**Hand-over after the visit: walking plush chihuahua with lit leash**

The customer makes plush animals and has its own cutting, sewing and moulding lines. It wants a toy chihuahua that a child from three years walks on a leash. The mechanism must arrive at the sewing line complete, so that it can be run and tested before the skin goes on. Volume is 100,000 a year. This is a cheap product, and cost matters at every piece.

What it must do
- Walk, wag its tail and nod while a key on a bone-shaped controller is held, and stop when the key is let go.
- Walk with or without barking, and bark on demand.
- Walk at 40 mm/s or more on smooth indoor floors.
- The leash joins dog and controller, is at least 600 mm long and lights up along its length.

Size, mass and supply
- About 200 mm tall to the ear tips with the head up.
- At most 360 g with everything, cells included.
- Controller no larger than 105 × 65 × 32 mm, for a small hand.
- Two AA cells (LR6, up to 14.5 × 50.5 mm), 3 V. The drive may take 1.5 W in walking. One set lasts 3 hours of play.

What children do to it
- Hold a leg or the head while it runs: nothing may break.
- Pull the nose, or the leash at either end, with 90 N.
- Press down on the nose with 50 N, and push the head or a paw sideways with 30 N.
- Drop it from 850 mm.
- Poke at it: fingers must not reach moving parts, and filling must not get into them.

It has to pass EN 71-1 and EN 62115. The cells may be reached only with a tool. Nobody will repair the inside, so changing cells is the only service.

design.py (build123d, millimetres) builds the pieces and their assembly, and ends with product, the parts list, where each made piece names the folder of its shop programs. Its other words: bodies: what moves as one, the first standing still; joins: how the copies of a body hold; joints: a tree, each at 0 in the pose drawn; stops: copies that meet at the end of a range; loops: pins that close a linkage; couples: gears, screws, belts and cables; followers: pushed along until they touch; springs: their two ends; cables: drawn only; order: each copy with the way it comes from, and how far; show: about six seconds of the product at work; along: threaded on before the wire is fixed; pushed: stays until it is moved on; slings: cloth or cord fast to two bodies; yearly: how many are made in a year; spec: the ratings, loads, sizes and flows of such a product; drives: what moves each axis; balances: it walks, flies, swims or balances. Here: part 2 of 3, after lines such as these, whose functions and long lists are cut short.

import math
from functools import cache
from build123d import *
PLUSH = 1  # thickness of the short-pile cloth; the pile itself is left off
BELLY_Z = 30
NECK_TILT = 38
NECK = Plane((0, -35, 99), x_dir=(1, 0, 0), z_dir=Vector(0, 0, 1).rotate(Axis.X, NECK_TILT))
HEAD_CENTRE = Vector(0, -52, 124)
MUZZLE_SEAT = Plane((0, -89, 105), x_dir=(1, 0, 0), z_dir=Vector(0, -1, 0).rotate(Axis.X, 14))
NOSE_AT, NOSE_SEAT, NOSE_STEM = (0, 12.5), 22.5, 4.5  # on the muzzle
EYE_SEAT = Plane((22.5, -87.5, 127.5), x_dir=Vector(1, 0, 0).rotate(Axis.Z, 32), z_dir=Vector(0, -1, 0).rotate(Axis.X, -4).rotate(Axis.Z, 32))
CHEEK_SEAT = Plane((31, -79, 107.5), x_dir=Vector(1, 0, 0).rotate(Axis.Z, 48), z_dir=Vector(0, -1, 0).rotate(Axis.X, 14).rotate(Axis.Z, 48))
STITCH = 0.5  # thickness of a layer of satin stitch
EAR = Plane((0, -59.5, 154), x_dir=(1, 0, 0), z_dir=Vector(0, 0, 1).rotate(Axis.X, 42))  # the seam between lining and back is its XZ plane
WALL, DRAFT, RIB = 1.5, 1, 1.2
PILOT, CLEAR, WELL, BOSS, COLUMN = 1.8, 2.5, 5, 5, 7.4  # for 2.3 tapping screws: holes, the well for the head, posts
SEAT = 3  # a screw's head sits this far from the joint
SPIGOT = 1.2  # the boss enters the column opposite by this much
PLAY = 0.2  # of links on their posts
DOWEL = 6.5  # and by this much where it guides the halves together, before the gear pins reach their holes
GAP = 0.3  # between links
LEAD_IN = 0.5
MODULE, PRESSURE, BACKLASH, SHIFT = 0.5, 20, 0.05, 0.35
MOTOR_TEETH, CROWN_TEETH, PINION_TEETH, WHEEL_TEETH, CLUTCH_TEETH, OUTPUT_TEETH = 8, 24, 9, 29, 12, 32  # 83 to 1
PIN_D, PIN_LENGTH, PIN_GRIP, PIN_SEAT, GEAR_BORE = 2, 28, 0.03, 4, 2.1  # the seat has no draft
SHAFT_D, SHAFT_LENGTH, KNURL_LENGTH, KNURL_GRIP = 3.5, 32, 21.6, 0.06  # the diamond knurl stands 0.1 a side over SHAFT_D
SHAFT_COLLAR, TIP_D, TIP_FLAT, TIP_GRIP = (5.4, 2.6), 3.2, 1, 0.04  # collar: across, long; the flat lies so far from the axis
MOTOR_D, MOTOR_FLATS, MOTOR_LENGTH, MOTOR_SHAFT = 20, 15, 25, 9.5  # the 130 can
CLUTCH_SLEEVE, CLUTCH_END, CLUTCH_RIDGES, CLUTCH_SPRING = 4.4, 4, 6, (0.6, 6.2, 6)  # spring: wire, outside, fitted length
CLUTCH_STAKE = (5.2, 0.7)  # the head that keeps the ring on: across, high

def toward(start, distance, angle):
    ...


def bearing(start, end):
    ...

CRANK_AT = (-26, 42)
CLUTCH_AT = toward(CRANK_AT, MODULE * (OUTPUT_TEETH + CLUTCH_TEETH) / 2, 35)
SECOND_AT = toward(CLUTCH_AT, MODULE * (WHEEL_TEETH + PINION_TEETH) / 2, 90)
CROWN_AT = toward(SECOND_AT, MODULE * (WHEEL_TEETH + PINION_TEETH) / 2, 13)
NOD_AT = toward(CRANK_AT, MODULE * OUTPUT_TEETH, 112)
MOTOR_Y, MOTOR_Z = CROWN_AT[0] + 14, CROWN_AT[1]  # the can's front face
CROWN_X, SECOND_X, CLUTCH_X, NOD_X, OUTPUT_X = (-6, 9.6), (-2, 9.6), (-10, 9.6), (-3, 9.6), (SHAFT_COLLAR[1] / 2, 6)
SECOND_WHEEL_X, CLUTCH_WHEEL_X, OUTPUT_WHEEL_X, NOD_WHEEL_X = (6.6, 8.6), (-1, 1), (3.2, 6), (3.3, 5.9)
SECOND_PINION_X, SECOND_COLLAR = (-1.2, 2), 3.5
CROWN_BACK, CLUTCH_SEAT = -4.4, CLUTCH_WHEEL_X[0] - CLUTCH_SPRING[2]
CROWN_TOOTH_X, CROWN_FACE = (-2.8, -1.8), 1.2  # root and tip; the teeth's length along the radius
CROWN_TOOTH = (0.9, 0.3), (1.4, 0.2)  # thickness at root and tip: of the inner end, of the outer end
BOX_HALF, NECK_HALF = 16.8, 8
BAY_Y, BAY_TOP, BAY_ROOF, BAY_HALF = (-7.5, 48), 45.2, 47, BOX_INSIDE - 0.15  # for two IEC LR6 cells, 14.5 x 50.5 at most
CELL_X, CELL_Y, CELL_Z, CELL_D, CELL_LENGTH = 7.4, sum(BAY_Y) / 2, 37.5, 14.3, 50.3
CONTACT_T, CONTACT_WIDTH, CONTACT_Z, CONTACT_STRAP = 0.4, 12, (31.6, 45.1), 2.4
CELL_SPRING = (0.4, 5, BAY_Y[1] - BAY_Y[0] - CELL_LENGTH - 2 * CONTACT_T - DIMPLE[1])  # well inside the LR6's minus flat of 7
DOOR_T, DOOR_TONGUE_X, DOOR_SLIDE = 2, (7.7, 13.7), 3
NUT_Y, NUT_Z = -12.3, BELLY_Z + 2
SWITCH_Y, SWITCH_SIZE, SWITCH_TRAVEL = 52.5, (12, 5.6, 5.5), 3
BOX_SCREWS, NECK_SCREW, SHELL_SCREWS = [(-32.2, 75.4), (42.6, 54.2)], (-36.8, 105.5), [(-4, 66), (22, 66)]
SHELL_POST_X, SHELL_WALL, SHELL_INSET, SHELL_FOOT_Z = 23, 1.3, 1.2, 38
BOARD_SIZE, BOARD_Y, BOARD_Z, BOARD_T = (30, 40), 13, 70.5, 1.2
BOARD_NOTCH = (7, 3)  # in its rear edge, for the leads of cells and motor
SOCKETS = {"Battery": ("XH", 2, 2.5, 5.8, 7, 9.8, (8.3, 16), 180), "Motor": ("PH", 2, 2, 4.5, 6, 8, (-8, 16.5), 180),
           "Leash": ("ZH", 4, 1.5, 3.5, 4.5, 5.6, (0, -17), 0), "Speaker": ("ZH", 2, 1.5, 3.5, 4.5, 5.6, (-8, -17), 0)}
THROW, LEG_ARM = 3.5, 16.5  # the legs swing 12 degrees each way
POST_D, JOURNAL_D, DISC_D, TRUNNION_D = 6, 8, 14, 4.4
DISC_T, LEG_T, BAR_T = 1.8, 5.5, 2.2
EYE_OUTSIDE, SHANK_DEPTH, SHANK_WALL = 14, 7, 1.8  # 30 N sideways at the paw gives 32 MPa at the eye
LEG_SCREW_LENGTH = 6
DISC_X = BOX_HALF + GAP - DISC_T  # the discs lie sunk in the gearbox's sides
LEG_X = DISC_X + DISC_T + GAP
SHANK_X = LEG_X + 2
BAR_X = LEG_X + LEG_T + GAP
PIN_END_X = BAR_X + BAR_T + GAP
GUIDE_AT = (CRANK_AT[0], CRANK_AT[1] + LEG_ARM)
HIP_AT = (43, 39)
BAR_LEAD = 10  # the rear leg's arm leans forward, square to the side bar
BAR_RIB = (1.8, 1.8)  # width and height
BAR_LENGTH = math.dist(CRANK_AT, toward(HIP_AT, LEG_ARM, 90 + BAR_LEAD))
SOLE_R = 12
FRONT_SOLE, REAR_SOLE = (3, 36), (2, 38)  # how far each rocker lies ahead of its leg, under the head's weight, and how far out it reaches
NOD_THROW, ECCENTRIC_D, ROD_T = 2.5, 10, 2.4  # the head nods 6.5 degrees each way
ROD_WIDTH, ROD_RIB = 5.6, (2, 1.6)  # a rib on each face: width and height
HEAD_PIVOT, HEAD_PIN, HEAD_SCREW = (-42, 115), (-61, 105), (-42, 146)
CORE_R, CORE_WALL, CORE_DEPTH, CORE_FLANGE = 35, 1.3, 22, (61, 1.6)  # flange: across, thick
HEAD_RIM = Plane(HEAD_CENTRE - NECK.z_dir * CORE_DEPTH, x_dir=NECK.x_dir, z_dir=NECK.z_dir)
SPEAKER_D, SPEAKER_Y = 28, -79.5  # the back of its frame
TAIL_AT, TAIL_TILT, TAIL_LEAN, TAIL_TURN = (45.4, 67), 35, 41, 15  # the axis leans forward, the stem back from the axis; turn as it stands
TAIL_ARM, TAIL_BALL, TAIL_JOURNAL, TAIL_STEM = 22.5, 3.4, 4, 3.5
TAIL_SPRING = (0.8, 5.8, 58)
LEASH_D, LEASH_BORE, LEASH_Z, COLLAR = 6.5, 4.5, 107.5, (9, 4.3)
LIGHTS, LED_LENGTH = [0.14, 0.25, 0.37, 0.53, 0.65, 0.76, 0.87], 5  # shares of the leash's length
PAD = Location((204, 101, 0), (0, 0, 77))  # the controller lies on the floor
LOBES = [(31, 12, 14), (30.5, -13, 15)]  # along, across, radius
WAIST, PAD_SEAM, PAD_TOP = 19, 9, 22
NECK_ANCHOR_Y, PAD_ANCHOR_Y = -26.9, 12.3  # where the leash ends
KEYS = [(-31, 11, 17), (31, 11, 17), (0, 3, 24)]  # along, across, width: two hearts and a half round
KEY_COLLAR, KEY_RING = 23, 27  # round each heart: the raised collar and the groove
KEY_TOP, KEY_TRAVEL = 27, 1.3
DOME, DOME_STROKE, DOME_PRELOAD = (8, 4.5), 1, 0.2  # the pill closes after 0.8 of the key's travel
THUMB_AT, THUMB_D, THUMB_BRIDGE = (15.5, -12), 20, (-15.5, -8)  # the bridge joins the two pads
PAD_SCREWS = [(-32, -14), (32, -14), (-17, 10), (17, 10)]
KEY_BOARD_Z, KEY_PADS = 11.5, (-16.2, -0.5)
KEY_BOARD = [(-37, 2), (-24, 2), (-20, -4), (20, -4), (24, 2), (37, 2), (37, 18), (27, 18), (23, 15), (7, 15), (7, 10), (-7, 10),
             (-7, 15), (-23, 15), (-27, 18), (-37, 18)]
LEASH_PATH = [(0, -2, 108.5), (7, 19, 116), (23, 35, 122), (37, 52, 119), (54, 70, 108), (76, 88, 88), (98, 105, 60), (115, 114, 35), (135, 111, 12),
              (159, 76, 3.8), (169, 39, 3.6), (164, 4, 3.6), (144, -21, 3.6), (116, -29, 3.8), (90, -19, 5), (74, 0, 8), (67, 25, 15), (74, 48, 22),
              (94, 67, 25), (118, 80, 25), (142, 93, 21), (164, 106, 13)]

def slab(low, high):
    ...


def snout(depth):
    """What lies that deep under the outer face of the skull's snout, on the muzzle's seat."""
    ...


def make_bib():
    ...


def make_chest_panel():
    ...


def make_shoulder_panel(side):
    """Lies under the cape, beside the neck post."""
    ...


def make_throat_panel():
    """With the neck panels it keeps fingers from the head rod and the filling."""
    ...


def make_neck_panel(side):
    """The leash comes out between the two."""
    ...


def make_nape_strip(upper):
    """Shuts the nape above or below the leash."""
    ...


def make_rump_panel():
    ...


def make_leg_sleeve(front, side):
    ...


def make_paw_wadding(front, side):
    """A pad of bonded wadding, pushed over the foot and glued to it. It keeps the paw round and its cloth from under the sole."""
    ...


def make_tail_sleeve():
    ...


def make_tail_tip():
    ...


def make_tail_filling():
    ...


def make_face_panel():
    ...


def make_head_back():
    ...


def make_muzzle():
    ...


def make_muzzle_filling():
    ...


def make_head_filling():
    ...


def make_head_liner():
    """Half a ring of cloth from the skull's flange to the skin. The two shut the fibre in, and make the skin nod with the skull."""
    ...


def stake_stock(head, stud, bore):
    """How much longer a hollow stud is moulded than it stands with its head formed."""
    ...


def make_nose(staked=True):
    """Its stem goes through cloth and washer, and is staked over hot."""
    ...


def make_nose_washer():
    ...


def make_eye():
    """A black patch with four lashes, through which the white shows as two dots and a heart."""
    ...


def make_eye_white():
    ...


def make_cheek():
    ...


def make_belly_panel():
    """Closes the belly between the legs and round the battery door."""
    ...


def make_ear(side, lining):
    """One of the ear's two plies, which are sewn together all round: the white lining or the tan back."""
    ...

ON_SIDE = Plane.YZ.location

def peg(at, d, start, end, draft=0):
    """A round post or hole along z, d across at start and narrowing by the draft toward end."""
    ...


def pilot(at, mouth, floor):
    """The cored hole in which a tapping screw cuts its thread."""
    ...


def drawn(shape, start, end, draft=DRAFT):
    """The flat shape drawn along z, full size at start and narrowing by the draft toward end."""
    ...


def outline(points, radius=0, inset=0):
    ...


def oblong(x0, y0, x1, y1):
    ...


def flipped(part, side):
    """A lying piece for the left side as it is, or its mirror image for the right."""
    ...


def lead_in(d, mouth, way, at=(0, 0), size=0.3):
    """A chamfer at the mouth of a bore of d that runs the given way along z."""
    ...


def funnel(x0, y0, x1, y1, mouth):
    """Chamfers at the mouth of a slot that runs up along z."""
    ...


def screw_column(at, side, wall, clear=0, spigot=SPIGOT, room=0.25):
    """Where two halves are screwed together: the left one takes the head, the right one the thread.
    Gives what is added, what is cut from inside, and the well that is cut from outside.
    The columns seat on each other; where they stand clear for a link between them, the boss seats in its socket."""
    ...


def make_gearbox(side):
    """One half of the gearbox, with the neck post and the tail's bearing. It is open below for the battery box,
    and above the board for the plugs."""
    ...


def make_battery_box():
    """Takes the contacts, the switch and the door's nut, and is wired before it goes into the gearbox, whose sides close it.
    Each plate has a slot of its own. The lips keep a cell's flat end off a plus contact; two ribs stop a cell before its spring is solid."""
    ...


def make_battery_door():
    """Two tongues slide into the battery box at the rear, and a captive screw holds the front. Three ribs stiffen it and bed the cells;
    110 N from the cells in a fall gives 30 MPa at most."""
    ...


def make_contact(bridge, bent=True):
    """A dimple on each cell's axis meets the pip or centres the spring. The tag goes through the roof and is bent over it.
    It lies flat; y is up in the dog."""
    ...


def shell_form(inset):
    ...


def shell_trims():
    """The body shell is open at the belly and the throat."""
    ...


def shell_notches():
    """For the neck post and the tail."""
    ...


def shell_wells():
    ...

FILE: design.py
def make_body_shell(side):
    """Keeps cloth and fingers off the links."""
    with BuildPart() as shell:
        add(shell_form(SHELL_INSET))
        add(shell_form(SHELL_INSET + SHELL_WALL), mode=Mode.SUBTRACT)
        split(bisect_by=Plane.XY)
        add([*shell_trims(), *shell_notches()], mode=Mode.SUBTRACT)
        for at in SHELL_SCREWS:
            add(peg(at, COLUMN, SHELL_POST_X - SPIGOT, 45, -0.5) & shell_form(SHELL_INSET + SHELL_WALL / 2))
            add([peg(at, BOSS + 0.2, 0, SHELL_POST_X), peg(at, CLEAR, 0, 45)], mode=Mode.SUBTRACT)
        add(shell_wells(), mode=Mode.SUBTRACT)
    return flipped(shell.part, side)


# ---------------------------------------------------------------- head core
def core_ball(radius):
    return Solid.make_sphere(radius, Plane((HEAD_CENTRE.Y, HEAD_CENTRE.Z, 0), x_dir=(0, 0, -1), z_dir=(NECK.z_dir.Y, NECK.z_dir.Z, 0)))


def skull(depth):
    """What lies that deep under the outer face of ball and snout."""
    return core_ball(CORE_R - depth) + ON_SIDE.inverse() * MUZZLE_SEAT.location * snout(depth)


def gussets(at):
    """Four ribs that spread a column's moment over the skull; 30 N sideways on the head gives 25 MPa at a trunnion's root."""
    cross = Pos(*at) * Rot(0, 0, NECK_TILT + 45) * (oblong(-16, -0.5, 16, 0.5) + oblong(-0.5, -16, 0.5, 16))
    return drawn(cross, NECK_HALF + 1, CORE_R, -0.5) & peg(at, COLUMN - 1, NECK_HALF + 1, CORE_R, -25)


def core_columns(side):
    trunnion = [peg(HEAD_PIVOT, COLUMN, NECK_HALF + GAP, CORE_R, -0.5), peg(HEAD_PIVOT, TRUNNION_D, NECK_HALF + GAP, NECK_HALF - 2.5, 0.5)]
    well = peg(HEAD_PIVOT, WELL, NECK_HALF + 2, CORE_R + 8, -0.5) + peg(HEAD_PIVOT, 2, NECK_HALF + 2, NECK_HALF - 1.2, DRAFT)
    return [(trunnion, [], well), screw_column(HEAD_PIN, side, CORE_R, ROD_T / 2 + GAP), screw_column(HEAD_SCREW, side, CORE_R)]


def core_grille():
    return [drawn(oblong(SPEAKER_Y - 12, HEAD_CENTRE.Z + up - 1, SPEAKER_Y - 4, HEAD_CENTRE.Z + up + 1), 0, 7, 3) for up in (-1.5, 2.5, 6.5)]


def make_head_core(side):
    """Half of the hollow skull, with a snout that carries the face, a flange for the liner, a trunnion for the neck post
    and the speaker's seat behind a grille."""
    z, (across, thick), within = HEAD_CENTRE.Z, CORE_FLANGE, skull(CORE_WALL / 2)
    rim = Pos(HEAD_RIM.origin.Y, HEAD_RIM.origin.Z) * Rot(0, 0, NECK_TILT)
    with BuildPart() as core:
        add(skull(0))
        add(drawn(rim * oblong(-CORE_R, -1, CORE_R, thick), 0, CORE_R, 0.6) & ON_SIDE.inverse() * HEAD_RIM.location * peg((0, 0), across, -2, 3))
        add(skull(CORE_WALL), mode=Mode.SUBTRACT)
        split(bisect_by=Plane.XY)
        add(drawn(oblong(SPEAKER_Y + 0.1, z - 32, SPEAKER_Y + 0.1 + RIB, z + 25), 0, 25, -0.5) & within)
        add(Plane((SPEAKER_Y, z, 0), x_dir=(0, 0, 1), z_dir=(1, 0, 0)) * peg((0, 0), 18.3, -1, 3), mode=Mode.SUBTRACT)
        add(core_grille(), mode=Mode.SUBTRACT)
        add([gussets(at) & within for at in (HEAD_PIVOT, HEAD_PIN)])
        for posts, holes, well in core_columns(side):
            add([post & within for post in posts])
            add([*holes, well], mode=Mode.SUBTRACT)
        add(drawn(rim * oblong(-50, -30, 50, 0), 0, CORE_R + 1, -0.6), mode=Mode.SUBTRACT)
    return flipped(core.part, side)


# ---------------------------------------------------------------- gears
def involute(count, shift, addendum=0.95):
    """The outline of a spur gear, with a tooth on its x axis."""
    pitch, lean = MODULE * count / 2, math.radians(PRESSURE)
    base, root, tip = pitch * math.cos(lean), pitch - MODULE * (addendum + 0.3 - shift), pitch + MODULE * (addendum + shift)

    def half(radius):
        slope = math.acos(min(base / radius, 1))
        at_pitch = (math.pi / 2 + 2 * shift * math.tan(lean)) / count - BACKLASH / (2 * pitch)
        return math.degrees(at_pitch + math.tan(lean) - lean - math.tan(slope) + slope)

    foot = max(base, root)
    with BuildSketch() as gear:
        with BuildLine():
            for k in range(count):
                at = lambda radius, way, tooth=k: toward((0, 0), radius, 360 * tooth / count + way * half(radius))
                for way in (-1, 1):
                    ThreePointArc(at(foot, way), at((foot + tip) / 2, way), at(tip, way))
                    if foot > root:
                        Line(at(root, way), at(foot, way))
                Line(at(tip, -1), at(tip, 1))
                Line(at(root, 1), at(root, -1, k + 1))
        make_face()
    return gear.sketch


def hexagon(across):
    return outline([toward((0, 0), across / math.sqrt(3), 60 * k) for k in range(6)])


def gear_bore(start, end):
    """Straight for the last 8, and drafted from there toward start."""
    return [peg((0, 0), GEAR_BORE, end - 8, end), peg((0, 0), GEAR_BORE, end - 8, start, -0.6)]


def web(hub, face, depth):
    """The recess that thins a wheel between its hub and its rim."""
    return peg((0, 0), 12.4, face, face - depth, 5) - peg((0, 0), hub, face, face - depth, -5)


def make_motor_pinion():
    """Pressed onto the knurl of the motor's shaft."""
    with BuildPart() as pinion:
        extrude(involute(MOTOR_TEETH, 0.4, 0.88), 5)
        add([peg((0, 0), 1.95, 0, 5), peg((0, 0), 2.3, 0, 0.3, 45)], mode=Mode.SUBTRACT)
    return pinion.part


def make_crown_gear():
    """The flanks lean more toward the rim, where they outrun the motor's pinion."""
    rim, (root, tip) = MODULE * CROWN_TEETH / 2 + 1, CROWN_TOOTH_X
    with BuildPart() as gear:
        add([peg((0, 0), 2 * rim + 0.2, root, CROWN_BACK), peg((0, 0), 4.4, root, CROWN_X[0], DRAFT), peg((0, 0), 6.4, 5.4, root, -0.5)])
        add(drawn(involute(PINION_TEETH, SHIFT, 0.9), 5.4, CROWN_X[1], 0))
        ends = [Wire.make_polygon([(radius, -foot / 2, root), (radius, foot / 2, root), (radius, land / 2, tip), (radius, -land / 2, tip)])
                for radius, (foot, land) in zip((rim - CROWN_FACE, rim), CROWN_TOOTH)]
        with PolarLocations(0, CROWN_TEETH):
            add(Solid.make_loft(ends, ruled=True))
        add(peg((0, 0), GEAR_BORE, *CROWN_X), mode=Mode.SUBTRACT)
    return gear.part


def make_second_gear():
    """The collar beyond its pinion leaves room for the clutch wheel, which lifts that way as it slips."""
    start, shoulder = SECOND_PINION_X
    with BuildPart() as gear:
        add(drawn(involute(WHEEL_TEETH, -SHIFT), *SECOND_WHEEL_X, 0))
        add([drawn(involute(PINION_TEETH, SHIFT, 0.9), start, shoulder, 0), peg((0, 0), SECOND_COLLAR, start, SECOND_X[0], 0.5)])
        add([peg((0, 0), 6.4, shoulder, SECOND_WHEEL_X[0], -0.5), peg((0, 0), 4.2, SECOND_WHEEL_X[1], SECOND_X[1], DRAFT)])
        add(gear_bore(*SECOND_X), mode=Mode.SUBTRACT)
    return gear.part


def clutch_ridges(grow):
    """Face teeth with flanks at 45 degrees, which ride over at 30 mN m: 70 at the crank, three times the peak of walking and under the stall."""
    face = CLUTCH_WHEEL_X[1]
    ridge = Face(Wire.make_polygon([(2, -0.8 - grow, face), (2, 0.8 + grow, face), (2, 0.2, face - 0.6 - grow), (2, -0.2, face - 0.6 - grow)]))
    return [Solid.extrude(ridge, (2.2 + 2 * grow, 0, 0)).rotate(Axis.Z, 360 * k / CLUTCH_RIDGES) for k in range(CLUTCH_RIDGES)]


def make_clutch_pinion(staked=True):
    """Wheel, spring and ring go onto its sleeve, whose end is then staked over hot."""
    face, end = CLUTCH_WHEEL_X[1], SECOND_WHEEL_X[0] - 0.6
    foot = CLUTCH_X[0] - (0 if staked else stake_stock(CLUTCH_STAKE, CLUTCH_END, GEAR_BORE + 0.25))
    with BuildPart() as pinion:
        add([peg((0, 0), CLUTCH_SLEEVE, face, CLUTCH_SEAT, 0.6), peg((0, 0), CLUTCH_END, CLUTCH_SEAT, foot, 0.5)])
        if staked:
            add(peg((0, 0), CLUTCH_STAKE[0], foot, foot + CLUTCH_STAKE[1]))
        add([peg((0, 0), 9, face, face + 1.2), peg((0, 0), 3.5, end, CLUTCH_X[1], 0.5), *clutch_ridges(0)])
        add(drawn(involute(CLUTCH_TEETH, SHIFT), face + 1.2, end, 0))
        add(gear_bore(foot, CLUTCH_X[1]), mode=Mode.SUBTRACT)
    return pinion.part


def make_clutch_wheel():
    with BuildPart() as wheel:
        add(drawn(involute(WHEEL_TEETH, -SHIFT), *CLUTCH_WHEEL_X, 0))
        add([peg((0, 0), CLUTCH_SLEEVE + PLAY, *CLUTCH_WHEEL_X), *clutch_ridges(0.05)], mode=Mode.SUBTRACT)
    return wheel.part


def make_clutch_ring():
    back = CLUTCH_X[0] + CLUTCH_STAKE[1]
    with BuildPart() as ring:
        add(peg((0, 0), 7.4, CLUTCH_SEAT, back, DRAFT))
        add(peg((0, 0), CLUTCH_END + 0.1, CLUTCH_SEAT, back), mode=Mode.SUBTRACT)
    return ring.part


def make_output_gear():
    with BuildPart() as gear:
        add(drawn(involute(OUTPUT_TEETH, -SHIFT), *OUTPUT_WHEEL_X, 0))
        add(peg((0, 0), JOURNAL_D, OUTPUT_WHEEL_X[0], OUTPUT_X[0], 0.5))
        add([peg((0, 0), SHAFT_D - KNURL_GRIP, *OUTPUT_X), lead_in(SHAFT_D, OUTPUT_X[0], 1), web(JOURNAL_D, OUTPUT_WHEEL_X[1], 1.3)],
            mode=Mode.SUBTRACT)
    return gear.part


def make_nod_gear():
    """With the eccentric that rocks the head. The rod's shoulder stays within the roots of the teeth, clear of the output gear."""
    shoulder = ROD_T / 2 + GAP
    within_roots = peg((0, 0), ECCENTRIC_D + 2 * NOD_THROW + 0.05, *NOD_X)
    with BuildPart() as gear:
        add(drawn(involute(OUTPUT_TEETH, SHIFT), *NOD_WHEEL_X, 0))
        add([peg((0, 0), 4.4, NOD_WHEEL_X[1], NOD_X[1], DRAFT), peg((NOD_THROW, 0), ECCENTRIC_D + 0.9, shoulder, NOD_WHEEL_X[0]) & within_roots,
             peg((NOD_THROW, 0), ECCENTRIC_D, shoulder, NOD_X[0])])
        add([*gear_bore(*NOD_X), web(4.4, NOD_WHEEL_X[1], 1.3), *(peg((3.9, y), 3.2, NOD_X[0], NOD_WHEEL_X[0], DRAFT) for y in (-2.1, 2.1))],
            mode=Mode.SUBTRACT)
    return gear.part


def shaft_profile():
    """Radius and height, from the middle to one end."""
    (across, long), shoulder, end = SHAFT_COLLAR, KNURL_LENGTH / 2, SHAFT_LENGTH / 2
    return [(across / 2, long / 2), (SHAFT_D / 2, long / 2), (SHAFT_D / 2, shoulder), (TIP_D / 2, shoulder), (TIP_D / 2, end - 0.3),
            (TIP_D / 2 - 0.3, end), (0, end)]


def make_crankshaft():
    """The output gear stops on its collar. The flats of its two tips face opposite ways, so that the discs fit only half a turn apart."""
    with BuildPart() as shaft:
        with BuildSketch(Plane.XZ):
            Polygon(*((r, -z) for r, z in reversed(shaft_profile())), *shaft_profile(), align=None)
        revolve(axis=Axis.Z)
        flat = slab((TIP_FLAT, -TIP_D, KNURL_LENGTH / 2), (TIP_D, TIP_D, SHAFT_LENGTH))
        add([flat, flat.rotate(Axis.Y, 180)], mode=Mode.SUBTRACT)
    return shaft.part


def make_crank_disc():
    """Its hub is the crankshaft's journal. The shaft's tip finds its flat first, and stops on the floor of its socket. Tip and knurl
    grip over 9 mm and hold 200 N after creep; 30 N sideways at a front paw pulls with 100 N."""
    hub, face, step = OUTPUT_X[1] + GAP, DISC_X + DISC_T, KNURL_LENGTH / 2 + 0.1
    flat, bore = TIP_FLAT - TIP_GRIP / 2, SHAFT_D - KNURL_GRIP
    with BuildPart() as disc:
        add([peg((0, 0), DISC_D, DISC_X, face), peg((0, 0), JOURNAL_D, DISC_X, hub, 0.5), peg((THROW, 0), POST_D, face, PIN_END_X, 0.5)])
        chamfer(disc.edges().sort_by(Axis.Z)[0], LEAD_IN)
        socket = peg((0, 0), TIP_D - TIP_GRIP, step, SHAFT_LENGTH / 2)
        add([peg((0, 0), bore, hub, step), lead_in(SHAFT_D, hub, 1), socket & slab((-3, -3, 0), (flat, 3, face)),
             socket & funnel(-3, -3, flat, 3, step), pilot((THROW, 0), PIN_END_X, face)], mode=Mode.SUBTRACT)
    return disc.part


def make_coil(wire, outside, length):
    with BuildPart() as coil:
        add(peg((0, 0), outside, 0, length))
        add(peg((0, 0), outside - 2 * wire, 0, length), mode=Mode.SUBTRACT)
    return coil.part


# ---------------------------------------------------------------- legs and links
def leg_body(head, height, rocker, bow, reach, knee):
    """Adds a leg to the part being built: the flat head round its eye, which lies close to the gearbox as far up as reach,
    the curved channel of the shank, which is deeper from the knee down, and the ribbed rocker sole. The eye stands at that height."""
    (ahead, out), length = rocker, leg_length(height, rocker[0])
    ankle, centre, rim = -length + 6, (-ahead, SOLE_R - length), SHANK_X + SHANK_DEPTH
    with BuildSketch() as shank:
        with BuildLine():
            back = ThreePointArc((5.6, 0), (bow + 3.9, -length / 2), toward(centre, SOLE_R, -66))
            front = ThreePointArc((-5.6, 0), (bow - 4.3, -length / 2), (-4 - ahead, ankle))
            ThreePointArc(back @ 1, (-ahead, -length), toward(centre, SOLE_R, -120))
            Polyline(toward(centre, SOLE_R, -120), (-6 - ahead, ankle - 1.8), front @ 1)
            Line(front @ 0, back @ 0)
        make_face()
    with BuildSketch() as hollow:
        offset(shank.sketch, amount=-SHANK_WALL, kind=Kind.INTERSECTION)
        add(oblong(-20, ankle - 2, 20, -3), mode=Mode.INTERSECT)
    with BuildSketch() as sole:
        with BuildLine():
            outer, inner = (CenterArc(centre, r, -118, 48) for r in (SOLE_R - 0.15, SOLE_R - 0.15 - SHANK_WALL))
            Line(outer @ 0, inner @ 0)
            Line(outer @ 1, inner @ 1)
        make_face()
        add(oblong(-ahead - 0.8, 1 - length, -ahead + 0.8, ankle - 2.1))
    plan = head + shank.sketch
    add([drawn(plan, SHANK_X, rim, 0.6), drawn(plan & oblong(-20, -8.8, 20, reach), SHANK_X, LEG_X, 0),
         drawn(sole.sketch, rim - 1, out, 0.6)])
    channel = drawn(hollow.sketch, SHANK_X + SHANK_WALL, rim + 1, -0.6) - peg((0, 0), EYE_OUTSIDE, LEG_X + LEG_T, LEG_X)
    add([drawn(oblong(-20, knee, 20, 50), LEG_X + LEG_T, rim + 1, -3), channel], mode=Mode.SUBTRACT)


def leg_head(top, radius):
    """The ring round the eye, drawn out to a smaller round at that height."""
    lean = math.degrees(math.asin((EYE_OUTSIDE / 2 - radius) / top))
    low, high = toward((0, 0), EYE_OUTSIDE / 2, lean), toward((0, top), radius, lean)
    with BuildSketch() as head:
        with BuildLine():
            ThreePointArc(low, (0, -EYE_OUTSIDE / 2), (-low[0], low[1]))
            ThreePointArc(high, (0, top + radius), (-high[0], high[1]))
            for x in (1, -1):
                Line((x * low[0], low[1]), (x * high[0], high[1]))
        make_face()
    return head.sketch


def leg_holes(*shapes):
    return [drawn(shape, LEG_X, LEG_X + LEG_T, -0.6) for shape in shapes]


def leg_length(height, ahead):
    """From a leg's eye at that height to its sole, which rests on the cloth with the leg swung back."""
    swing = math.atan2(THROW, LEG_ARM)
    return round(SOLE_R + (height - PLUSH - SOLE_R - ahead * math.sin(swing)) / math.cos(swing), 1)


def make_front_leg(side):
    """Rides on the crank pin; its slot slides over the guide post."""
    bore = POST_D + PLAY
    with BuildSketch() as holes:
        Circle(bore / 2)
        SlotCenterPoint((0, LEG_ARM), (0, LEG_ARM + THROW + 0.4), bore)
        SlotCenterPoint((0, 6.3), (2.3, 6.3), 2.4)
    with BuildPart() as leg:
        leg_body(leg_head(LEG_ARM + THROW, 5.8), CRANK_AT[1], FRONT_SOLE, bow=0, reach=40, knee=-6.3)
        add(leg_holes(*holes.faces()), mode=Mode.SUBTRACT)
    return flipped(leg.part, side)


def make_rear_leg(side):
    """Swings on the hip post. The left one goes on up into a fork that wags the tail."""
    pin = toward((0, 0), LEG_ARM, 90 + BAR_LEAD)
    with BuildSketch() as head:
        add(leg_head(LEG_ARM, 4.6), rotation=BAR_LEAD)
        if side > 0:
            front, back = FORK_Y - 3.9, FORK_Y + 3.9
            add(outline([(pin[0] - 3.6, pin[1]), (pin[0] + 4.2, pin[1] - 2), (back, 24), (back, 34), (front, 34), (front, 24)], 1))
            SlotCenterPoint((FORK_Y, 29), (FORK_Y, 35), TAIL_BALL + PLAY, mode=Mode.SUBTRACT)
    with BuildSketch() as holes:
        Circle((POST_D + PLAY) / 2)
        add(outline([(-3.2, 5.2), (3.2, 5.2), (2.4, 12.4), (-2.4, 12.4)], 1), rotation=BAR_LEAD)
    with BuildPart() as leg:
        leg_body(head.sketch, HIP_AT[1], REAR_SOLE, bow=5, reach=LEG_ARM + 3.6, knee=-4.8)
        add(peg(pin, POST_D, LEG_X + LEG_T, PIN_END_X))
        add([*leg_holes(*holes.faces()), pilot(pin, PIN_END_X, LEG_X)], mode=Mode.SUBTRACT)
    return flipped(leg.part, side)


def make_side_bar():
    """A rear paw forced with 30 N pushes it with 70 N at dead centre, where the clutch can't slip; with its rib it buckles at 125 N."""
    with BuildPart() as bar:
        with BuildSketch():
            SlotCenterPoint((BAR_LENGTH / 2, 0), (BAR_LENGTH, 0), POST_D + 4)
            with Locations((0, 0), (BAR_LENGTH, 0)):
                Circle((POST_D + PLAY) / 2, mode=Mode.SUBTRACT)
        extrude(amount=BAR_T / 2, both=True)
        with BuildSketch(mode=Mode.PRIVATE) as rib:
            with Locations((BAR_LENGTH / 2, 0)):
                SlotOverall(BAR_LENGTH - 2 * POST_D, BAR_RIB[0])
        add(drawn(rib.sketch, BAR_T / 2, BAR_T / 2 + BAR_RIB[1]))
    return bar.part


def make_head_rod():
    """50 N down on the nose pushes it with 170 N at dead centre, where the clutch can't slip; with its ribs it buckles at 290 N."""
    wide, high = ROD_RIB
    with BuildPart() as link:
        with BuildSketch() as plan:
            Circle(ECCENTRIC_D / 2 + 1.9)
            Rectangle(ROD_LENGTH, ROD_WIDTH, align=(Align.MIN, Align.CENTER))
            with Locations((ROD_LENGTH, 0)):
                Circle(BOSS / 2 + 1.9)
            fillet([v for v in plan.vertices() if abs(abs(v.Y) - ROD_WIDTH / 2) < 0.01], 2)
            Circle((ECCENTRIC_D + PLAY) / 2, mode=Mode.SUBTRACT)
            with Locations((ROD_LENGTH, 0)):
                Circle((BOSS + PLAY) / 2, mode=Mode.SUBTRACT)
        extrude(amount=ROD_T / 2, both=True)
        rib = outline([(x, y * wide / 2) for x, y in ((6.2, -1), (ROD_LENGTH - 4.4, -1), (ROD_LENGTH - 4.4, 1), (6.2, 1))], 0.8)
        add([drawn(rib, way * ROD_T / 2, way * (ROD_T / 2 + high)) for way in (1, -1)])
    return link.part


TAIL_STEM_PLANE = Plane((0, 0, 2), x_dir=(1, 0, 0), z_dir=Vector(0, 0, 1).rotate(Axis.X, -TAIL_LEAN))

def make_tail_lever():
    """A journal with a collar, a ball-ended arm for the fork, and a stem whose barb catches between the coils of the tail's spring.
    The stem ends inside the body shell: a hand meets only the spring, which gives way at 75 N mm and puts 15 MPa into stem and arm."""
    journal, spigot = TAIL_JOURNAL / 2, TAIL_SPRING[1] / 2 - TAIL_SPRING[0] + 0.04
    with BuildPart() as lever:
        with BuildSketch(Plane.XZ):
            Polygon((0, -13), (journal - 0.4, -12.9), (journal, -12.5), (journal, -8.5), (journal + 0.95, -8.45), (journal + 0.95, -7.05),
                    (journal, -7), (journal, 2), (0, 2), align=None)
        revolve(axis=Axis.Z)
        add(Solid.make_sphere(journal + 0.15, Plane((0, 0, 2), x_dir=(0, 0, 1), z_dir=(1, 0, 0))))
        add(Solid.make_cone(1.9, 1.1, TAIL_ARM, Plane((0, 0, 0), x_dir=(0, 0, 1), z_dir=(1, 0, 0))))
        add(Solid.make_sphere(TAIL_BALL / 2, Plane((TAIL_ARM, 0, 0), x_dir=(0, 0, 1), z_dir=(1, 0, 0))))
        with BuildSketch(Plane(TAIL_STEM_PLANE.origin, x_dir=(1, 0, 0), z_dir=-TAIL_STEM_PLANE.y_dir)):
            Polygon((0, 0), (2, 0), (spigot, TAIL_STEM - 2), (spigot, TAIL_STEM + 4), (spigot + 0.2, TAIL_STEM + 4.1), (spigot, TAIL_STEM + 5),
                    (0, TAIL_STEM + 8), align=None)
        revolve(axis=Axis(TAIL_STEM_PLANE.origin, TAIL_STEM_PLANE.z_dir))
        with Locations(TAIL_STEM_PLANE.offset(TAIL_STEM - 0.7)):  # the spring's seat
            Cylinder(0.7, TAIL_SPRING[1] + 0.4, rotation=(0, 90, 0))
    return lever.part


# ---------------------------------------------------------------- leash and controller
def heart(width, inset=0):
    """A heart with its point toward -y."""
    lobe = 0.26 * width
    centre, point, tip = (width / 2 - lobe, 0.14 * width), (0, -0.3 * width), 0.13 * width
    way = bearing(point, centre) - math.degrees(math.acos((tip - lobe) / math.dist(point, centre)))
    rise = math.sqrt((lobe + 0.12 * width) ** 2 - centre[0] ** 2)
    dip = (0, centre[1] + rise)
    low, shoulder = toward(point, tip - inset, way), toward(centre, lobe - inset, way)
    crest = toward(centre, lobe - inset, bearing(centre, dip))
    with BuildSketch() as shape:
        with BuildLine():
            for x in (1, -1):
                Line((x * low[0], low[1]), (x * shoulder[0], shoulder[1]))
                ThreePointArc((x * shoulder[0], shoulder[1]), (x * toward(centre, lobe - inset, 45)[0], toward(centre, lobe - inset, 45)[1]),
                              (x * crest[0], crest[1]))
            ThreePointArc(low, (0, point[1] - tip + inset), (-low[0], low[1]))
            ThreePointArc(crest, (0, dip[1] - 0.12 * width - inset), (-crest[0], crest[1]))
        make_face()
    return shape.sketch


def key_outline(width, inset):
    """A heart, or the middle key's half round with its straight edge toward the leash."""
    if width != KEYS[2][2]:
        return heart(width, inset)
    with BuildSketch() as shape:
        with Locations((0, 3.5)):
            Circle(width / 2 - inset)
        add(oblong(-width, -width, width, 7.5 - inset), mode=Mode.INTERSECT)
        fillet([corner for corner in shape.vertices() if corner.Y > 5], 3.5 - inset)
    return shape.sketch


def bone(inset):
    """Four lobes, joined by the straight waist and by hollows of one radius."""
    (far, far_r), (near, near_r) = (((x, y), radius) for x, y, radius in LOBES)
    hollow = 9
    beside = lambda at, radius, y: (at[0] - math.sqrt((radius + hollow) ** 2 - (y - at[1]) ** 2), y)
    above, below = beside(far, far_r, WAIST + hollow), beside(near, near_r, -WAIST - hollow)
    notch = crossing(far, far_r + hollow, near, near_r + hollow)
    turns = [(above, hollow + inset), (far, far_r - inset), (notch, hollow + inset), (near, near_r - inset), (below, hollow + inset)]
    joints = [(above[0], WAIST - inset), *(toward(at, radius, bearing(at, after)) for (at, radius), (after, _) in zip(turns, turns[1:])),
              (below[0], inset - WAIST)]
    with BuildSketch() as plan:
        with BuildLine():
            for x in (1, -1):
                way = (x, 0)
                for a, b in zip(joints, joints[1:]):
                    way = TangentArc((x * a[0], a[1]), (x * b[0], b[1]), tangent=way) % 1
            for x, y in (joints[0], joints[-1]):
                Line((x, y), (-x, y))
        make_face()
    return plan.sketch


def pad_half(top, inset):
    """The controller's top or bottom as a solid, from the seam."""
    with BuildPart() as half:
        add(drawn(bone(inset), PAD_SEAM, PAD_TOP - inset if top else inset, 2))
        fillet(half.faces().sort_by(Axis.Z)[-1 if top else 0].edges(), (10 if top else 7) - inset)
        if top:
            for side in (1, -1):
                for at, d, height in (((side * KEYS[1][0], KEYS[1][1]), KEY_COLLAR, 1.3), ((side * THUMB_AT[0], THUMB_AT[1]), THUMB_D, 2)):
                    add(raised(peg(at, d - 2 * inset, PAD_TOP + height - inset, PAD_SEAM + 2, -4)) & drawn(bone(inset + 0.3), PAD_SEAM, KEY_TOP, 1.5))
            near, far = THUMB_BRIDGE
            add(raised(drawn(oblong(-THUMB_AT[0], near + inset, THUMB_AT[0], far - inset), PAD_TOP + 1.1 - inset, PAD_SEAM + 2, -4)))
    return half.part


def raised(block):
    with BuildPart() as boss:
        add(block)
        fillet(boss.edges().group_by(Axis.Z)[-1], 1.2)
    return boss.part


def leash_hole(d):
    return Plane((0, PAD_ANCHOR_Y + 1, PAD_SEAM), x_dir=(1, 0, 0), z_dir=(0, 1, 0)) * peg((0, 0), d, 0, 10)


def key_wells():
    return [drawn(Pos(x, y) * key_outline(width, -0.25), KEY_BOARD_Z + BOARD_T + KEY_TRAVEL + 1, KEY_TOP + 5, -0.5) for x, y, width in KEYS]


def make_controller_top():
    flange = KEY_BOARD_Z + BOARD_T + KEY_TRAVEL + 1
    with BuildPart() as top:
        add(pad_half(True, 0))
        add(pad_half(True, WALL), mode=Mode.SUBTRACT)
        within = pad_half(True, WALL / 2)
        for x, y, width in KEYS:  # guides for the keys
            add(drawn(Pos(x, y) * key_outline(width, -0.25 - RIB), flange, KEY_TOP, -0.5) & within)
        for at in PAD_SCREWS:
            add(peg(at, BOSS, KEY_BOARD_Z - SPIGOT, PAD_TOP, -0.5) & within)
            add(pilot(at, KEY_BOARD_Z - SPIGOT, PAD_TOP - 1.6), mode=Mode.SUBTRACT)
        add([*key_wells(), leash_hole(LEASH_D + 0.1)], mode=Mode.SUBTRACT)
        with BuildSketch(Plane.XY.offset(PAD_TOP + 2)):
            with Locations((-THUMB_AT[0], THUMB_AT[1])):
                SlotOverall(9, 1.3)
                SlotOverall(9, 1.3, rotation=90)
            with Locations(THUMB_AT), PolarLocations(3.5, 4):
                Circle(1.2)
            with Locations((-THUMB_AT[0], THUMB_AT[1]), THUMB_AT):
                add(Face(Wire.make_circle(6.8), [Wire.make_circle(6)]))
        extrude(amount=-0.45, mode=Mode.SUBTRACT)
        with BuildSketch(Plane.XY.offset(PAD_TOP)):
            with Locations(*(key[:2] for key in KEYS[:2])):
                add(Face(Wire.make_circle(KEY_RING / 2 + 0.4), [Wire.make_circle(KEY_RING / 2 - 0.4)]))
        extrude(amount=-0.45, mode=Mode.SUBTRACT)
    return top.part


def pad_wells():
    return [peg(at, WELL, KEY_BOARD_Z - SEAT, -5, -0.5) for at in PAD_SCREWS]


def make_controller_bottom():
    back = PAD_ANCHOR_Y - 0.2
    with BuildPart() as bottom:
        add(pad_half(False, 0))
        add(pad_half(False, WALL), mode=Mode.SUBTRACT)
        for at in PAD_SCREWS:
            add(peg(at, COLUMN, KEY_BOARD_Z, WALL - 0.3, -0.5))
            add([peg(at, BOSS + 0.25, KEY_BOARD_Z, KEY_BOARD_Z - SPIGOT), peg(at, CLEAR, KEY_BOARD_Z, 0)], mode=Mode.SUBTRACT)
        for x, y, _ in KEYS[:2]:  # the board is propped under each key
            add(drawn(oblong(x - RIB / 2, y - 4, x + RIB / 2, y + 4), KEY_BOARD_Z, WALL - 0.3, -0.5))
        post = KEYS[2][:2]  # the middle prop also takes the leash's cord, and is braced against the collar's stop
        add([peg(post, COLUMN, KEY_BOARD_Z, WALL - 0.3, -0.5),
             drawn(oblong(-RIB / 2, post[1], RIB / 2, back - 0.5), PAD_SEAM - 2.5, WALL - 0.3, -0.5)])
        add(drawn(oblong(-6, back - RIB, 6, back), PAD_SEAM + 1, WALL - 0.3, -0.5))
        add([*pad_wells(), leash_hole(LEASH_D + 0.1), peg(post, COLUMN - 2 * RIB, KEY_BOARD_Z, WALL, 0.5),
             drawn(oblong(-2, back - 2, 2, back + 1), PAD_SEAM - 1.5, PAD_SEAM + 2, -3)], mode=Mode.SUBTRACT)
    return bottom.part


def make_key(width):
    """A hollow key whose flange lies under its guide, and whose stem presses on the dome."""
    foot = KEY_BOARD_Z + BOARD_T + KEY_TRAVEL
    with BuildPart() as key:
        add(drawn(key_outline(width, 0), foot + 1, KEY_TOP, 0.5))
        fillet(key.faces().sort_by(Axis.Z)[-1].edges(), 1.9)
        add(drawn(key_outline(width, -1.2), foot, foot + 1, 0) - slab((-3.2, 0, 0), (3.2, width, KEY_TOP)))  # open toward the leash
        add(drawn(key_outline(width, 0), foot, foot + 1, 0))
        add(drawn(key_outline(width, RIB), foot, KEY_TOP - WALL, 0.5), mode=Mode.SUBTRACT)
        add(peg((0, 0), 3, KEY_BOARD_Z + BOARD_T + DOME[1] - DOME_PRELOAD, KEY_TOP - WALL, -0.5))
    return key.part


def make_key_dome():
    d, height = DOME
    with BuildPart() as dome:
        with BuildSketch(Plane.XZ):
            Polygon((0, height), (0, DOME_STROKE), (1.5, DOME_STROKE), (1.5, 2.6), (d / 2 - 1.1, 0.9), (d / 2 - 1.1, 0), (d / 2, 0), (d / 2, 0.9),
                    (d / 2 - 0.5, 0.9), (2, 2.8), (2, height), align=None)
        revolve(axis=Axis.Z)
    return dome.part


def make_key_board():
    with BuildPart() as board:
        with BuildSketch():
            add(outline(KEY_BOARD))
            with Locations(*PAD_SCREWS[2:]):
                Circle(BOSS / 2 + 0.15, mode=Mode.SUBTRACT)
        extrude(amount=BOARD_T)
    return board.part


def main_board_outline(inset=0):
    x, y, notch = BOARD_SIZE[0] / 2 - inset, BOARD_SIZE[1] / 2 - inset, BOARD_NOTCH[0] / 2 + inset
    return [(-x, -y), (x, -y), (x, y), (notch, y), (notch, y - BOARD_NOTCH[1]), (-notch, y - BOARD_NOTCH[1]), (-notch, y), (-x, y)]


def make_main_board():
    with BuildPart() as board:
        extrude(outline(main_board_outline()), BOARD_T)
    return board.part


@cache
def leash_line():
    """From the anchor in the neck post to the one in the controller; each end is straight."""
    inward = Vector(0, -1, 0).rotate(Axis.Z, PAD.orientation.Z)
    start, end = Vector(0, NECK_ANCHOR_Y, LEASH_Z), (PAD * Pos(0, PAD_ANCHOR_Y, PAD_SEAM)).position
    points = [*(start + (0, y, 0) for y in (0, 5, 10)), *map(Vector, LEASH_PATH), *(end - inward * y for y in (10, 5, 0))]
    return Edge.make_spline(points, [Vector(0, 1, 0), inward])


def make_leash_tube():
    """Soft PVC tube, sold by the metre."""
    with BuildPart() as tube:
        with BuildSketch(Plane(leash_line() @ 0, z_dir=leash_line() % 0)):
            Circle(LEASH_D / 2)
            Circle(LEASH_BORE / 2, mode=Mode.SUBTRACT)
        sweep(path=leash_line())
    return tube.part


def make_leash_collar():
    with BuildPart() as collar:
        add(peg((0, 0), COLLAR[0], 0, COLLAR[1], DRAFT))
        add(peg((0, 0), LEASH_D + 0.05, 0, COLLAR[1]), mode=Mode.SUBTRACT)
    return collar.part


# ---------------------------------------------------------------- bought parts
def make_leash_led():
    """A chip LED in a bead of resin on the leash's wires."""
    with BuildPart() as led:
        add(peg((0, 0), LEASH_BORE - 0.3, 0, LED_LENGTH))
        fillet(led.edges().filter_by(GeomType.CIRCLE), 0.4)
        add(peg((0, 0), 2.3, 0, LED_LENGTH), mode=Mode.SUBTRACT)
    return led.part


def motor_section(grow=0):
    with BuildSketch() as can:
        Circle((MOTOR_D + grow) / 2)
        Rectangle(MOTOR_D + 1, MOTOR_FLATS + grow, mode=Mode.INTERSECT)
    return can.sketch


def make_motor():
    with BuildPart() as motor:
        extrude(motor_section(), -MOTOR_LENGTH)
        add([peg((0, 0), 6, 0, 1.6), peg((0, 0), 10, -MOTOR_LENGTH, -MOTOR_LENGTH - 2)])
        add([slab((x - 1, 4.5, -MOTOR_LENGTH - 1.5), (x + 1, 4.9, -MOTOR_LENGTH)) for x in (-5, 5)])  # solder tags
        add([peg((0, 0), 2.05, 1.6, -MOTOR_LENGTH), peg((0, 0), 13, -2, -21)], mode=Mode.SUBTRACT)
    return motor.part


def make_motor_rotor():
    with BuildPart() as rotor:
        add([peg((0, 0), 2, MOTOR_SHAFT, 0.5 - MOTOR_LENGTH), peg((0, 0), 12.4, -2.3, -20.7)])
    return rotor.part


def make_cell():
    with BuildPart() as cell:
        add(peg((0, 0), CELL_D, 0, CELL_LENGTH - 1.2))
        fillet(cell.edges().filter_by(GeomType.CIRCLE), 0.5)
        add(peg((0, 0), 5.1, 0, CELL_LENGTH))
    return cell.part


def make_switch():
    long, wide, high = SWITCH_SIZE
    with BuildPart() as switch:
        Box(long, wide, high, align=(Align.CENTER, Align.CENTER, Align.MIN))
        add([slab((x - 0.5, -0.2, high), (x + 0.5, 0.2, high + 3.5)) for x in (-3.5, 0, 3.5)])
        add([slab((-1.5 - SWITCH_TRAVEL / 2, -1.55, 0), (1.5 + SWITCH_TRAVEL / 2, 1.55, 1)),
             slab((-2.5 - SWITCH_TRAVEL / 2, -2.05, 0.5), (2.5 + SWITCH_TRAVEL / 2, 2.05, 2.6))], mode=Mode.SUBTRACT)
    return switch.part


def make_switch_knob():
    with BuildPart() as knob:
        add([slab((-1.5, -1.5, -5), (1.5, 1.5, 1)), slab((-2.5, -2, 0.55), (2.5, 2, 2.55))])
    return knob.part


def make_speaker():
    with BuildPart() as speaker:
        with BuildSketch(Plane.XZ):
            Polygon((0, -3), (9, -3), (9, 0), (SPEAKER_D / 2, 0), (SPEAKER_D / 2, 2.9), (SPEAKER_D / 2 - 1.2, 2.9), (5, 1.2), (0, 2), align=None)
        revolve(axis=Axis.Z)
    return speaker.part


def make_screw(d, length, head, high, washer=0, point=0.8):
    """A pan-head screw with a cross recess; the head may have a washer formed on it. The point is so many diameters long."""
    with BuildPart() as screw:
        add(peg((0, 0), head, 0, high))
        fillet(screw.edges().sort_by(Axis.Z)[-1], high * 0.45)
        if washer:
            add(peg((0, 0), washer, 0, 0.6))
        add([peg((0, 0), d, 0, point * d - length), peg((0, 0), d, point * d - length, -length, 26)])
        with Locations((0, 0, high)):
            Box(2.2, 0.5, 2, mode=Mode.SUBTRACT)
            Box(0.5, 2.2, 2, mode=Mode.SUBTRACT)
    return screw.part


def make_gear_pin():
    with BuildPart() as pin:
        Cylinder(PIN_D / 2, PIN_LENGTH, align=(Align.CENTER, Align.CENTER, Align.MIN))
        chamfer(pin.edges().filter_by(GeomType.CIRCLE), 0.2)
    return pin.part


def plug_section(name, grow=0):
    """A plug seen from above, with the rib that lets it in one way only."""
    _, pins, pitch, depth, *_ = SOCKETS[name]
    x, y = (pins + 1) * pitch / 2 - 0.6 + grow, depth / 2 - 0.6 + grow
    return Pos(0, -0.5) * outline([(-x, -y), (x, -y), (x, y), (0.5 + grow, y), (0.5 + grow, y + 0.7), (-0.5 - grow, y + 0.7), (-0.5 - grow, y), (-x, y)])


def make_socket(name):
    _, pins, pitch, depth, high, *_ = SOCKETS[name]
    with BuildPart() as socket:
        with Locations((0, -0.5)):
            Box((pins + 1) * pitch, depth, high, align=(Align.CENTER, Align.CENTER, Align.MIN))
        add(drawn(plug_section(name), 1.5, high, 0), mode=Mode.SUBTRACT)
    return socket.part


def make_plug(name):
    with BuildPart() as plug:
        add(drawn(plug_section(name, 0.015), 1.5, SOCKETS[name][5], 0))
    return plug.part


def make_cable_tie():
    """Round a screw column, with room for two leads below it."""
    with BuildPart() as tie:
        with BuildSketch():
            with Locations((0, -0.5)):
                Circle(COLUMN / 2 + 1.55)
                with Locations((0, COLUMN / 2 + 2.3)):
                    Rectangle(4, 3)
                Circle(COLUMN / 2 + 0.55, mode=Mode.SUBTRACT)
        extrude(amount=2.5 / 2, both=True)
    return tie.part


def make_retaining_washer():
    """Grips the thread behind the door, so that the screw stays with it."""
    with BuildPart() as washer:
        add(peg((0, 0), 4.5, 0, 0.5))
        add(peg((0, 0), 2, 0, 0.5), mode=Mode.SUBTRACT)
    return washer.part


def make_nut():
    with BuildPart() as nut:
        extrude(hexagon(4), 1.6)
        add(peg((0, 0), 2, 0, 1.6), mode=Mode.SUBTRACT)
    return nut.part


def meshed(driver_at, driver_teeth, driver_turn, at, teeth):
    """The turn that puts a gear's teeth into the gaps of the one that it runs with."""
    line = bearing(driver_at, at)
    return line + 180 + 180 / teeth + (line - driver_turn) * driver_teeth / teeth


def crossing(a, reach_a, b, reach_b):
    """The point that lies reach_a from a and reach_b from b, on the left as one goes from a to b."""
    apart = math.dist(a, b)
    return toward(a, reach_a, bearing(a, b) + math.degrees(math.acos((reach_a ** 2 + apart ** 2 - reach_b ** 2) / (2 * reach_a * apart))))


CLUTCH_TURN = meshed(CRANK_AT, OUTPUT_TEETH, 0, CLUTCH_AT, CLUTCH_TEETH)
SECOND_TURN = meshed(CLUTCH_AT, WHEEL_TEETH, CLUTCH_TURN, SECOND_AT, PINION_TEETH)
CROWN_TURN = meshed(SECOND_AT, WHEEL_TEETH, SECOND_TURN, CROWN_AT, PINION_TEETH)
MOTOR_TURN = 180 / MOTOR_TEETH - CROWN_TURN * CROWN_TEETH / MOTOR_TEETH
NOD_TURN = meshed(CRANK_AT, OUTPUT_TEETH, 0, NOD_AT, OUTPUT_TEETH) % (360 / OUTPUT_TEETH) + 2 * 360 / OUTPUT_TEETH
ECCENTRIC_AT = toward(NOD_AT, NOD_THROW, NOD_TURN)
ROD_LENGTH = math.dist(ECCENTRIC_AT, HEAD_PIN)
CRANK_PIN = {side: (CRANK_AT[0] + side * THROW, CRANK_AT[1]) for side in (1, -1)}
BAR_PIN = {side: crossing(CRANK_PIN[side], BAR_LENGTH, HIP_AT, LEG_ARM) for side in (1, -1)}
REAR_SWING = {side: bearing(HIP_AT, BAR_PIN[side]) - 90 - BAR_LEAD for side in (1, -1)}
TAIL_PLACE = Pos(0, *TAIL_AT) * Rot(TAIL_TILT, 0, 0) * Rot(0, 0, TAIL_TURN)
TAIL_BALL_AT = (TAIL_PLACE * Pos(TAIL_ARM, 0, 0)).position
FORK_Y = (Rot(0, 0, -REAR_SWING[1]) * Pos(TAIL_BALL_AT.Y - HIP_AT[0], TAIL_BALL_AT.Z - HIP_AT[1])).position.X
MOTOR_PLACE = Pos(0, MOTOR_Y, MOTOR_Z) * Rot(90, 0, 0)
TIE_X = -4.5


def across(at, x=0, turn=0, side=1):
    """A place on an axis that runs across the dog; side -1 turns the piece over, for the right side."""
    return ON_SIDE * Pos(*at, side * x) * Rot(0, 0, turn) * Rot(0 if side > 0 else 180, 0, 0)


def on_face(seat, side, height, shift=(0, 0)):
    """A flat piece of the face: the right one is the left one turned over."""
    x_dir, z_dir, origin = (Vector(side * v.X, v.Y, v.Z) for v in (seat.x_dir, seat.z_dir, seat.from_local_coords((*shift, height + STITCH / 2))))
    return Plane(origin, x_dir, z_dir * side).location * Pos(0, 0, -STITCH / 2)


def leg_place(front, side):
    return across(CRANK_PIN[side], 0, bearing(CRANK_PIN[side], GUIDE_AT) - 90) if front else across(HIP_AT, 0, REAR_SWING[side])


def in_bay(side, off):
    """On a cell's axis, so far from the wall at its minus end. The left cell has its plus end aft."""
    return Pos(side * CELL_X, BAY_Y[side < 0] + side * off, CELL_Z) * Rot(-90 * side, 0, 0)


def on_board(name):
    *_, (x, y), turn = SOCKETS[name]
    return Pos(x, BOARD_Y + y, BOARD_Z + BOARD_T) * Rot(0, 0, turn)


def on_leash(share):
    return Plane(leash_line() @ share, z_dir=leash_line() % share).location


if __name__ == "__main__":
    screw, leg_screw = make_screw(2.3, 8, 4.4, 1.9), make_screw(2.3, LEG_SCREW_LENGTH, 4.2, 1.7, washer=8, point=0.5)
    disc, bar, pin, cell, contact = make_crank_disc(), make_side_bar(), make_gear_pin(), make_cell(), make_contact(False)
    cell_spring, liner = make_coil(*CELL_SPRING), make_head_liner()
    collar, led, dome, key = make_leash_collar(), make_leash_led(), make_key_dome(), make_key(KEYS[0][2])
    eye, eye_white, cheek = make_eye(), make_eye_white(), make_cheek()
    switch_place = Pos(0, SWITCH_Y, BELLY_Z + WALL)
    key_board_top = KEY_BOARD_Z + BOARD_T
    assembly = Compound(children=[
        ON_SIDE * make_gearbox(-1),  # Gearbox right-1
        ON_SIDE * make_gearbox(1),  # Gearbox left-1
        *[across(at, DOWEL - SPIGOT + SEAT) * screw for at in BOX_SCREWS],  # Screw
        across(NECK_SCREW, SEAT) * screw,  # Screw-3
        MOTOR_PLACE * make_motor(),  # Motor-1
        MOTOR_PLACE * make_motor_rotor(),  # Motor rotor-1
        MOTOR_PLACE * Pos(0, 0, MOTOR_SHAFT - 5) * Rot(0, 0, 180 + MOTOR_TURN) * make_motor_pinion(),  # Motor pinion-1
        *[across(at, -PIN_LENGTH / 2) * pin for at in (CROWN_AT, SECOND_AT, CLUTCH_AT, NOD_AT)],  # Gear pin
        across(CROWN_AT, 0, CROWN_TURN) * make_crown_gear(),  # Crown gear-1
        across(SECOND_AT, 0, SECOND_TURN) * make_second_gear(),  # Second gear-1
        across(CLUTCH_AT, 0, CLUTCH_TURN) * make_clutch_pinion(),  # Clutch pinion-1
        across(CLUTCH_AT, 0, CLUTCH_TURN) * make_clutch_wheel(),  # Clutch wheel-1
        across(CLUTCH_AT, CLUTCH_SEAT) * make_coil(*CLUTCH_SPRING),  # Clutch spring-1
        across(CLUTCH_AT) * make_clutch_ring(),  # Clutch ring-1
        across(CRANK_AT) * make_output_gear(),  # Output gear-1
        across(CRANK_AT) * make_crankshaft(),  # Crankshaft-1
        *[across(CRANK_AT, 0, 90 - 90 * side, side) * disc for side in (1, -1)],  # Crank disc
        across(NOD_AT, 0, NOD_TURN) * make_nod_gear(),  # Nod gear-1
        across(ECCENTRIC_AT, 0, bearing(ECCENTRIC_AT, HEAD_PIN)) * make_head_rod(),  # Head rod-1
        leg_place(True, 1) * make_front_leg(1),  # Front leg left-1
        leg_place(True, -1) * make_front_leg(-1),  # Front leg right-1
        leg_place(False, 1) * make_rear_leg(1),  # Rear leg left-1
        leg_place(False, -1) * make_rear_leg(-1),  # Rear leg right-1
        *[across(CRANK_PIN[side], BAR_X + BAR_T / 2, bearing(CRANK_PIN[side], BAR_PIN[side]), side) * bar for side in (1, -1)],  # Side bar
        *[across(at, x, 0, side) * leg_screw for side in (1, -1)
          for at, x in ((GUIDE_AT, BAR_X), (HIP_AT, BAR_X), (CRANK_PIN[side], PIN_END_X), (BAR_PIN[side], PIN_END_X))],  # Leg screw
        TAIL_PLACE * make_tail_lever(),  # Tail lever-1
        TAIL_PLACE * TAIL_STEM_PLANE.offset(TAIL_STEM).location * make_coil(*TAIL_SPRING),  # Tail spring-1
        Pos() * make_battery_box(),  # Battery box-1
        Pos(0, BAY_Y[0], CONTACT_Z[0]) * Rot(90, 180, 0) * make_contact(True),  # Bridge contact-1
        *[Pos(x, BAY_Y[1], CONTACT_Z[0]) * Rot(90, 0, 0) * contact for x in (CELL_X, -CELL_X)],  # Cell contact
        *[in_bay(side, CONTACT_T) * cell_spring for side in (1, -1)],  # Cell spring
        *[in_bay(side, CONTACT_T + CELL_SPRING[2]) * cell for side in (1, -1)],  # Cell
        Pos(0, 0, BELLY_Z) * make_battery_door(),  # Battery door-1
        Pos(0, NUT_Y, NUT_Z) * make_nut(),  # Door nut-1
        Pos(0, NUT_Y, BELLY_Z) * make_retaining_washer(),  # Retaining washer-1
        Pos(0, NUT_Y, BELLY_Z - DOOR_T) * Rot(180, 0, 0) * make_screw(2, 6, 4, 1.6),  # Door screw-1
        switch_place * make_switch(),  # Slide switch-1
        switch_place * Pos(SWITCH_TRAVEL / 2, 0, 0) * make_switch_knob(),  # Switch knob-1
        Pos(0, BOARD_Y, BOARD_Z) * make_main_board(),  # Main board-1
        on_board("Battery") * make_socket("Battery"),  # Battery socket-1
        on_board("Battery") * make_plug("Battery"),  # Battery plug-1
        on_board("Motor") * make_socket("Motor"),  # Motor socket-1
        on_board("Motor") * make_plug("Motor"),  # Motor plug-1
        on_board("Leash") * make_socket("Leash"),  # Leash socket-1
        on_board("Leash") * make_plug("Leash"),  # Leash plug-1
        on_board("Speaker") * make_socket("Speaker"),  # Speaker socket-1
        on_board("Speaker") * make_plug("Speaker"),  # Speaker plug-1
        ON_SIDE * make_body_shell(1),  # Body shell left-1
        ON_SIDE * make_body_shell(-1),  # Body shell right-1
        *[across(at, SHELL_POST_X - SPIGOT + SEAT, 0, side) * screw for side in (1, -1) for at in SHELL_SCREWS],  # Screw
        ON_SIDE * make_head_core(1),  # Head core left-1
        ON_SIDE * make_head_core(-1),  # Head core right-1
        *[across(at, x) * screw for at, x in ((HEAD_PIN, SEAT + ROD_T / 2 + GAP), (HEAD_SCREW, SEAT))],  # Screw
        Pos(0, SPEAKER_Y, HEAD_CENTRE.Z) * Rot(90, 0, 0) * make_speaker(),  # Speaker-1
        across(HEAD_SCREW, TIE_X) * make_cable_tie(),  # Cable tie-1
        Pos() * make_leash_tube(),  # Leash tube-1
        *[on_leash(share) * Rot(180 * share, 0, 0) * collar for share in (0, 1)],  # Leash collar
        *[on_leash(share) * led for share in LIGHTS],  # Leash LED
        PAD * make_controller_bottom(),  # Controller bottom-1
        PAD * make_controller_top(),  # Controller top-1
        PAD * Pos(0, 0, KEY_BOARD_Z) * make_key_board(),  # Key board-1
        *[PAD * Pos(x, y, key_board_top) * dome for x, y, _ in KEYS],  # Key dome
        *[PAD * Pos(x, y) * key for x, y, _ in KEYS[:2]],  # Heart key
        PAD * Pos(*KEYS[2][:2]) * make_key(KEYS[2][2]),  # Middle key-1
        *[PAD * Pos(*at, KEY_BOARD_Z - SEAT) * Rot(180, 0, 0) * screw for at in PAD_SCREWS],  # Screw
        Pos() * make_bib(),  # Bib-1
        Pos() * make_chest_panel(),  # Chest panel-1
        Pos() * make_shoulder_panel(1),  # Shoulder panel left-1
        Pos() * make_shoulder_panel(-1),  # Shoulder panel right-1
        NECK.location * make_throat_panel(),  # Throat panel-1
        NECK.location * make_neck_panel(1),  # Neck panel left-1
        NECK.location * make_neck_panel(-1),  # Neck panel right-1
        NECK.location * make_nape_strip(True),  # Upper nape strip-1
        NECK.location * make_nape_strip(False),  # Lower nape strip-1
        Pos() * make_rump_panel(),  # Rump panel-1
        Pos(0, 0, BELLY_Z - PLUSH) * make_belly_panel(),  # Belly panel-1
        Pos() * make_leg_sleeve(True, 1),  # Front sleeve left-1
        Pos() * make_leg_sleeve(True, -1),  # Front sleeve right-1
        Pos() * make_leg_sleeve(False, 1),  # Rear sleeve left-1
        Pos() * make_leg_sleeve(False, -1),  # Rear sleeve right-1
        Pos() * make_paw_wadding(True, 1),  # Front wadding left-1
        Pos() * make_paw_wadding(True, -1),  # Front wadding right-1
        Pos() * make_paw_wadding(False, 1),  # Rear wadding left-1
        Pos() * make_paw_wadding(False, -1),  # Rear wadding right-1
        Pos() * make_tail_sleeve(),  # Tail sleeve-1
        Pos() * make_tail_tip(),  # Tail tip-1
        Pos() * make_tail_filling(),  # Tail filling-1
        Pos() * make_head_filling(),  # Head filling-1
        *[HEAD_RIM.location * Pos(0, 0, -PLUSH * (side > 0)) * Rot(0, 90 - 90 * side, 0) * liner for side in (1, -1)],  # Head liner
        Pos() * make_face_panel(),  # Face panel-1
        Pos() * make_head_back(),  # Head back panel-1
        MUZZLE_SEAT.location * make_muzzle(),  # Muzzle-1
        MUZZLE_SEAT.location * make_muzzle_filling(),  # Muzzle filling-1
        MUZZLE_SEAT.location * Pos(*NOSE_AT, NOSE_SEAT) * make_nose(),  # Nose-1
        MUZZLE_SEAT.location * Pos(*NOSE_AT, NOSE_SEAT - PLUSH) * make_nose_washer(),  # Nose washer-1
        *[on_face(EYE_SEAT, side, 0, (1, -0.8)) * eye_white for side in (1, -1)],  # Eye white
        *[on_face(EYE_SEAT, side, STITCH) * eye for side in (1, -1)],  # Eye
        *[on_face(CHEEK_SEAT, side, 0) * cheek for side in (1, -1)],  # Cheek
        EAR.location * make_ear(1, False),  # Ear left-1
        EAR.location * make_ear(-1, False),  # Ear right-1
        EAR.location * make_ear(1, True),  # Ear lining left-1
        EAR.location * make_ear(-1, True),  # Ear lining right-1
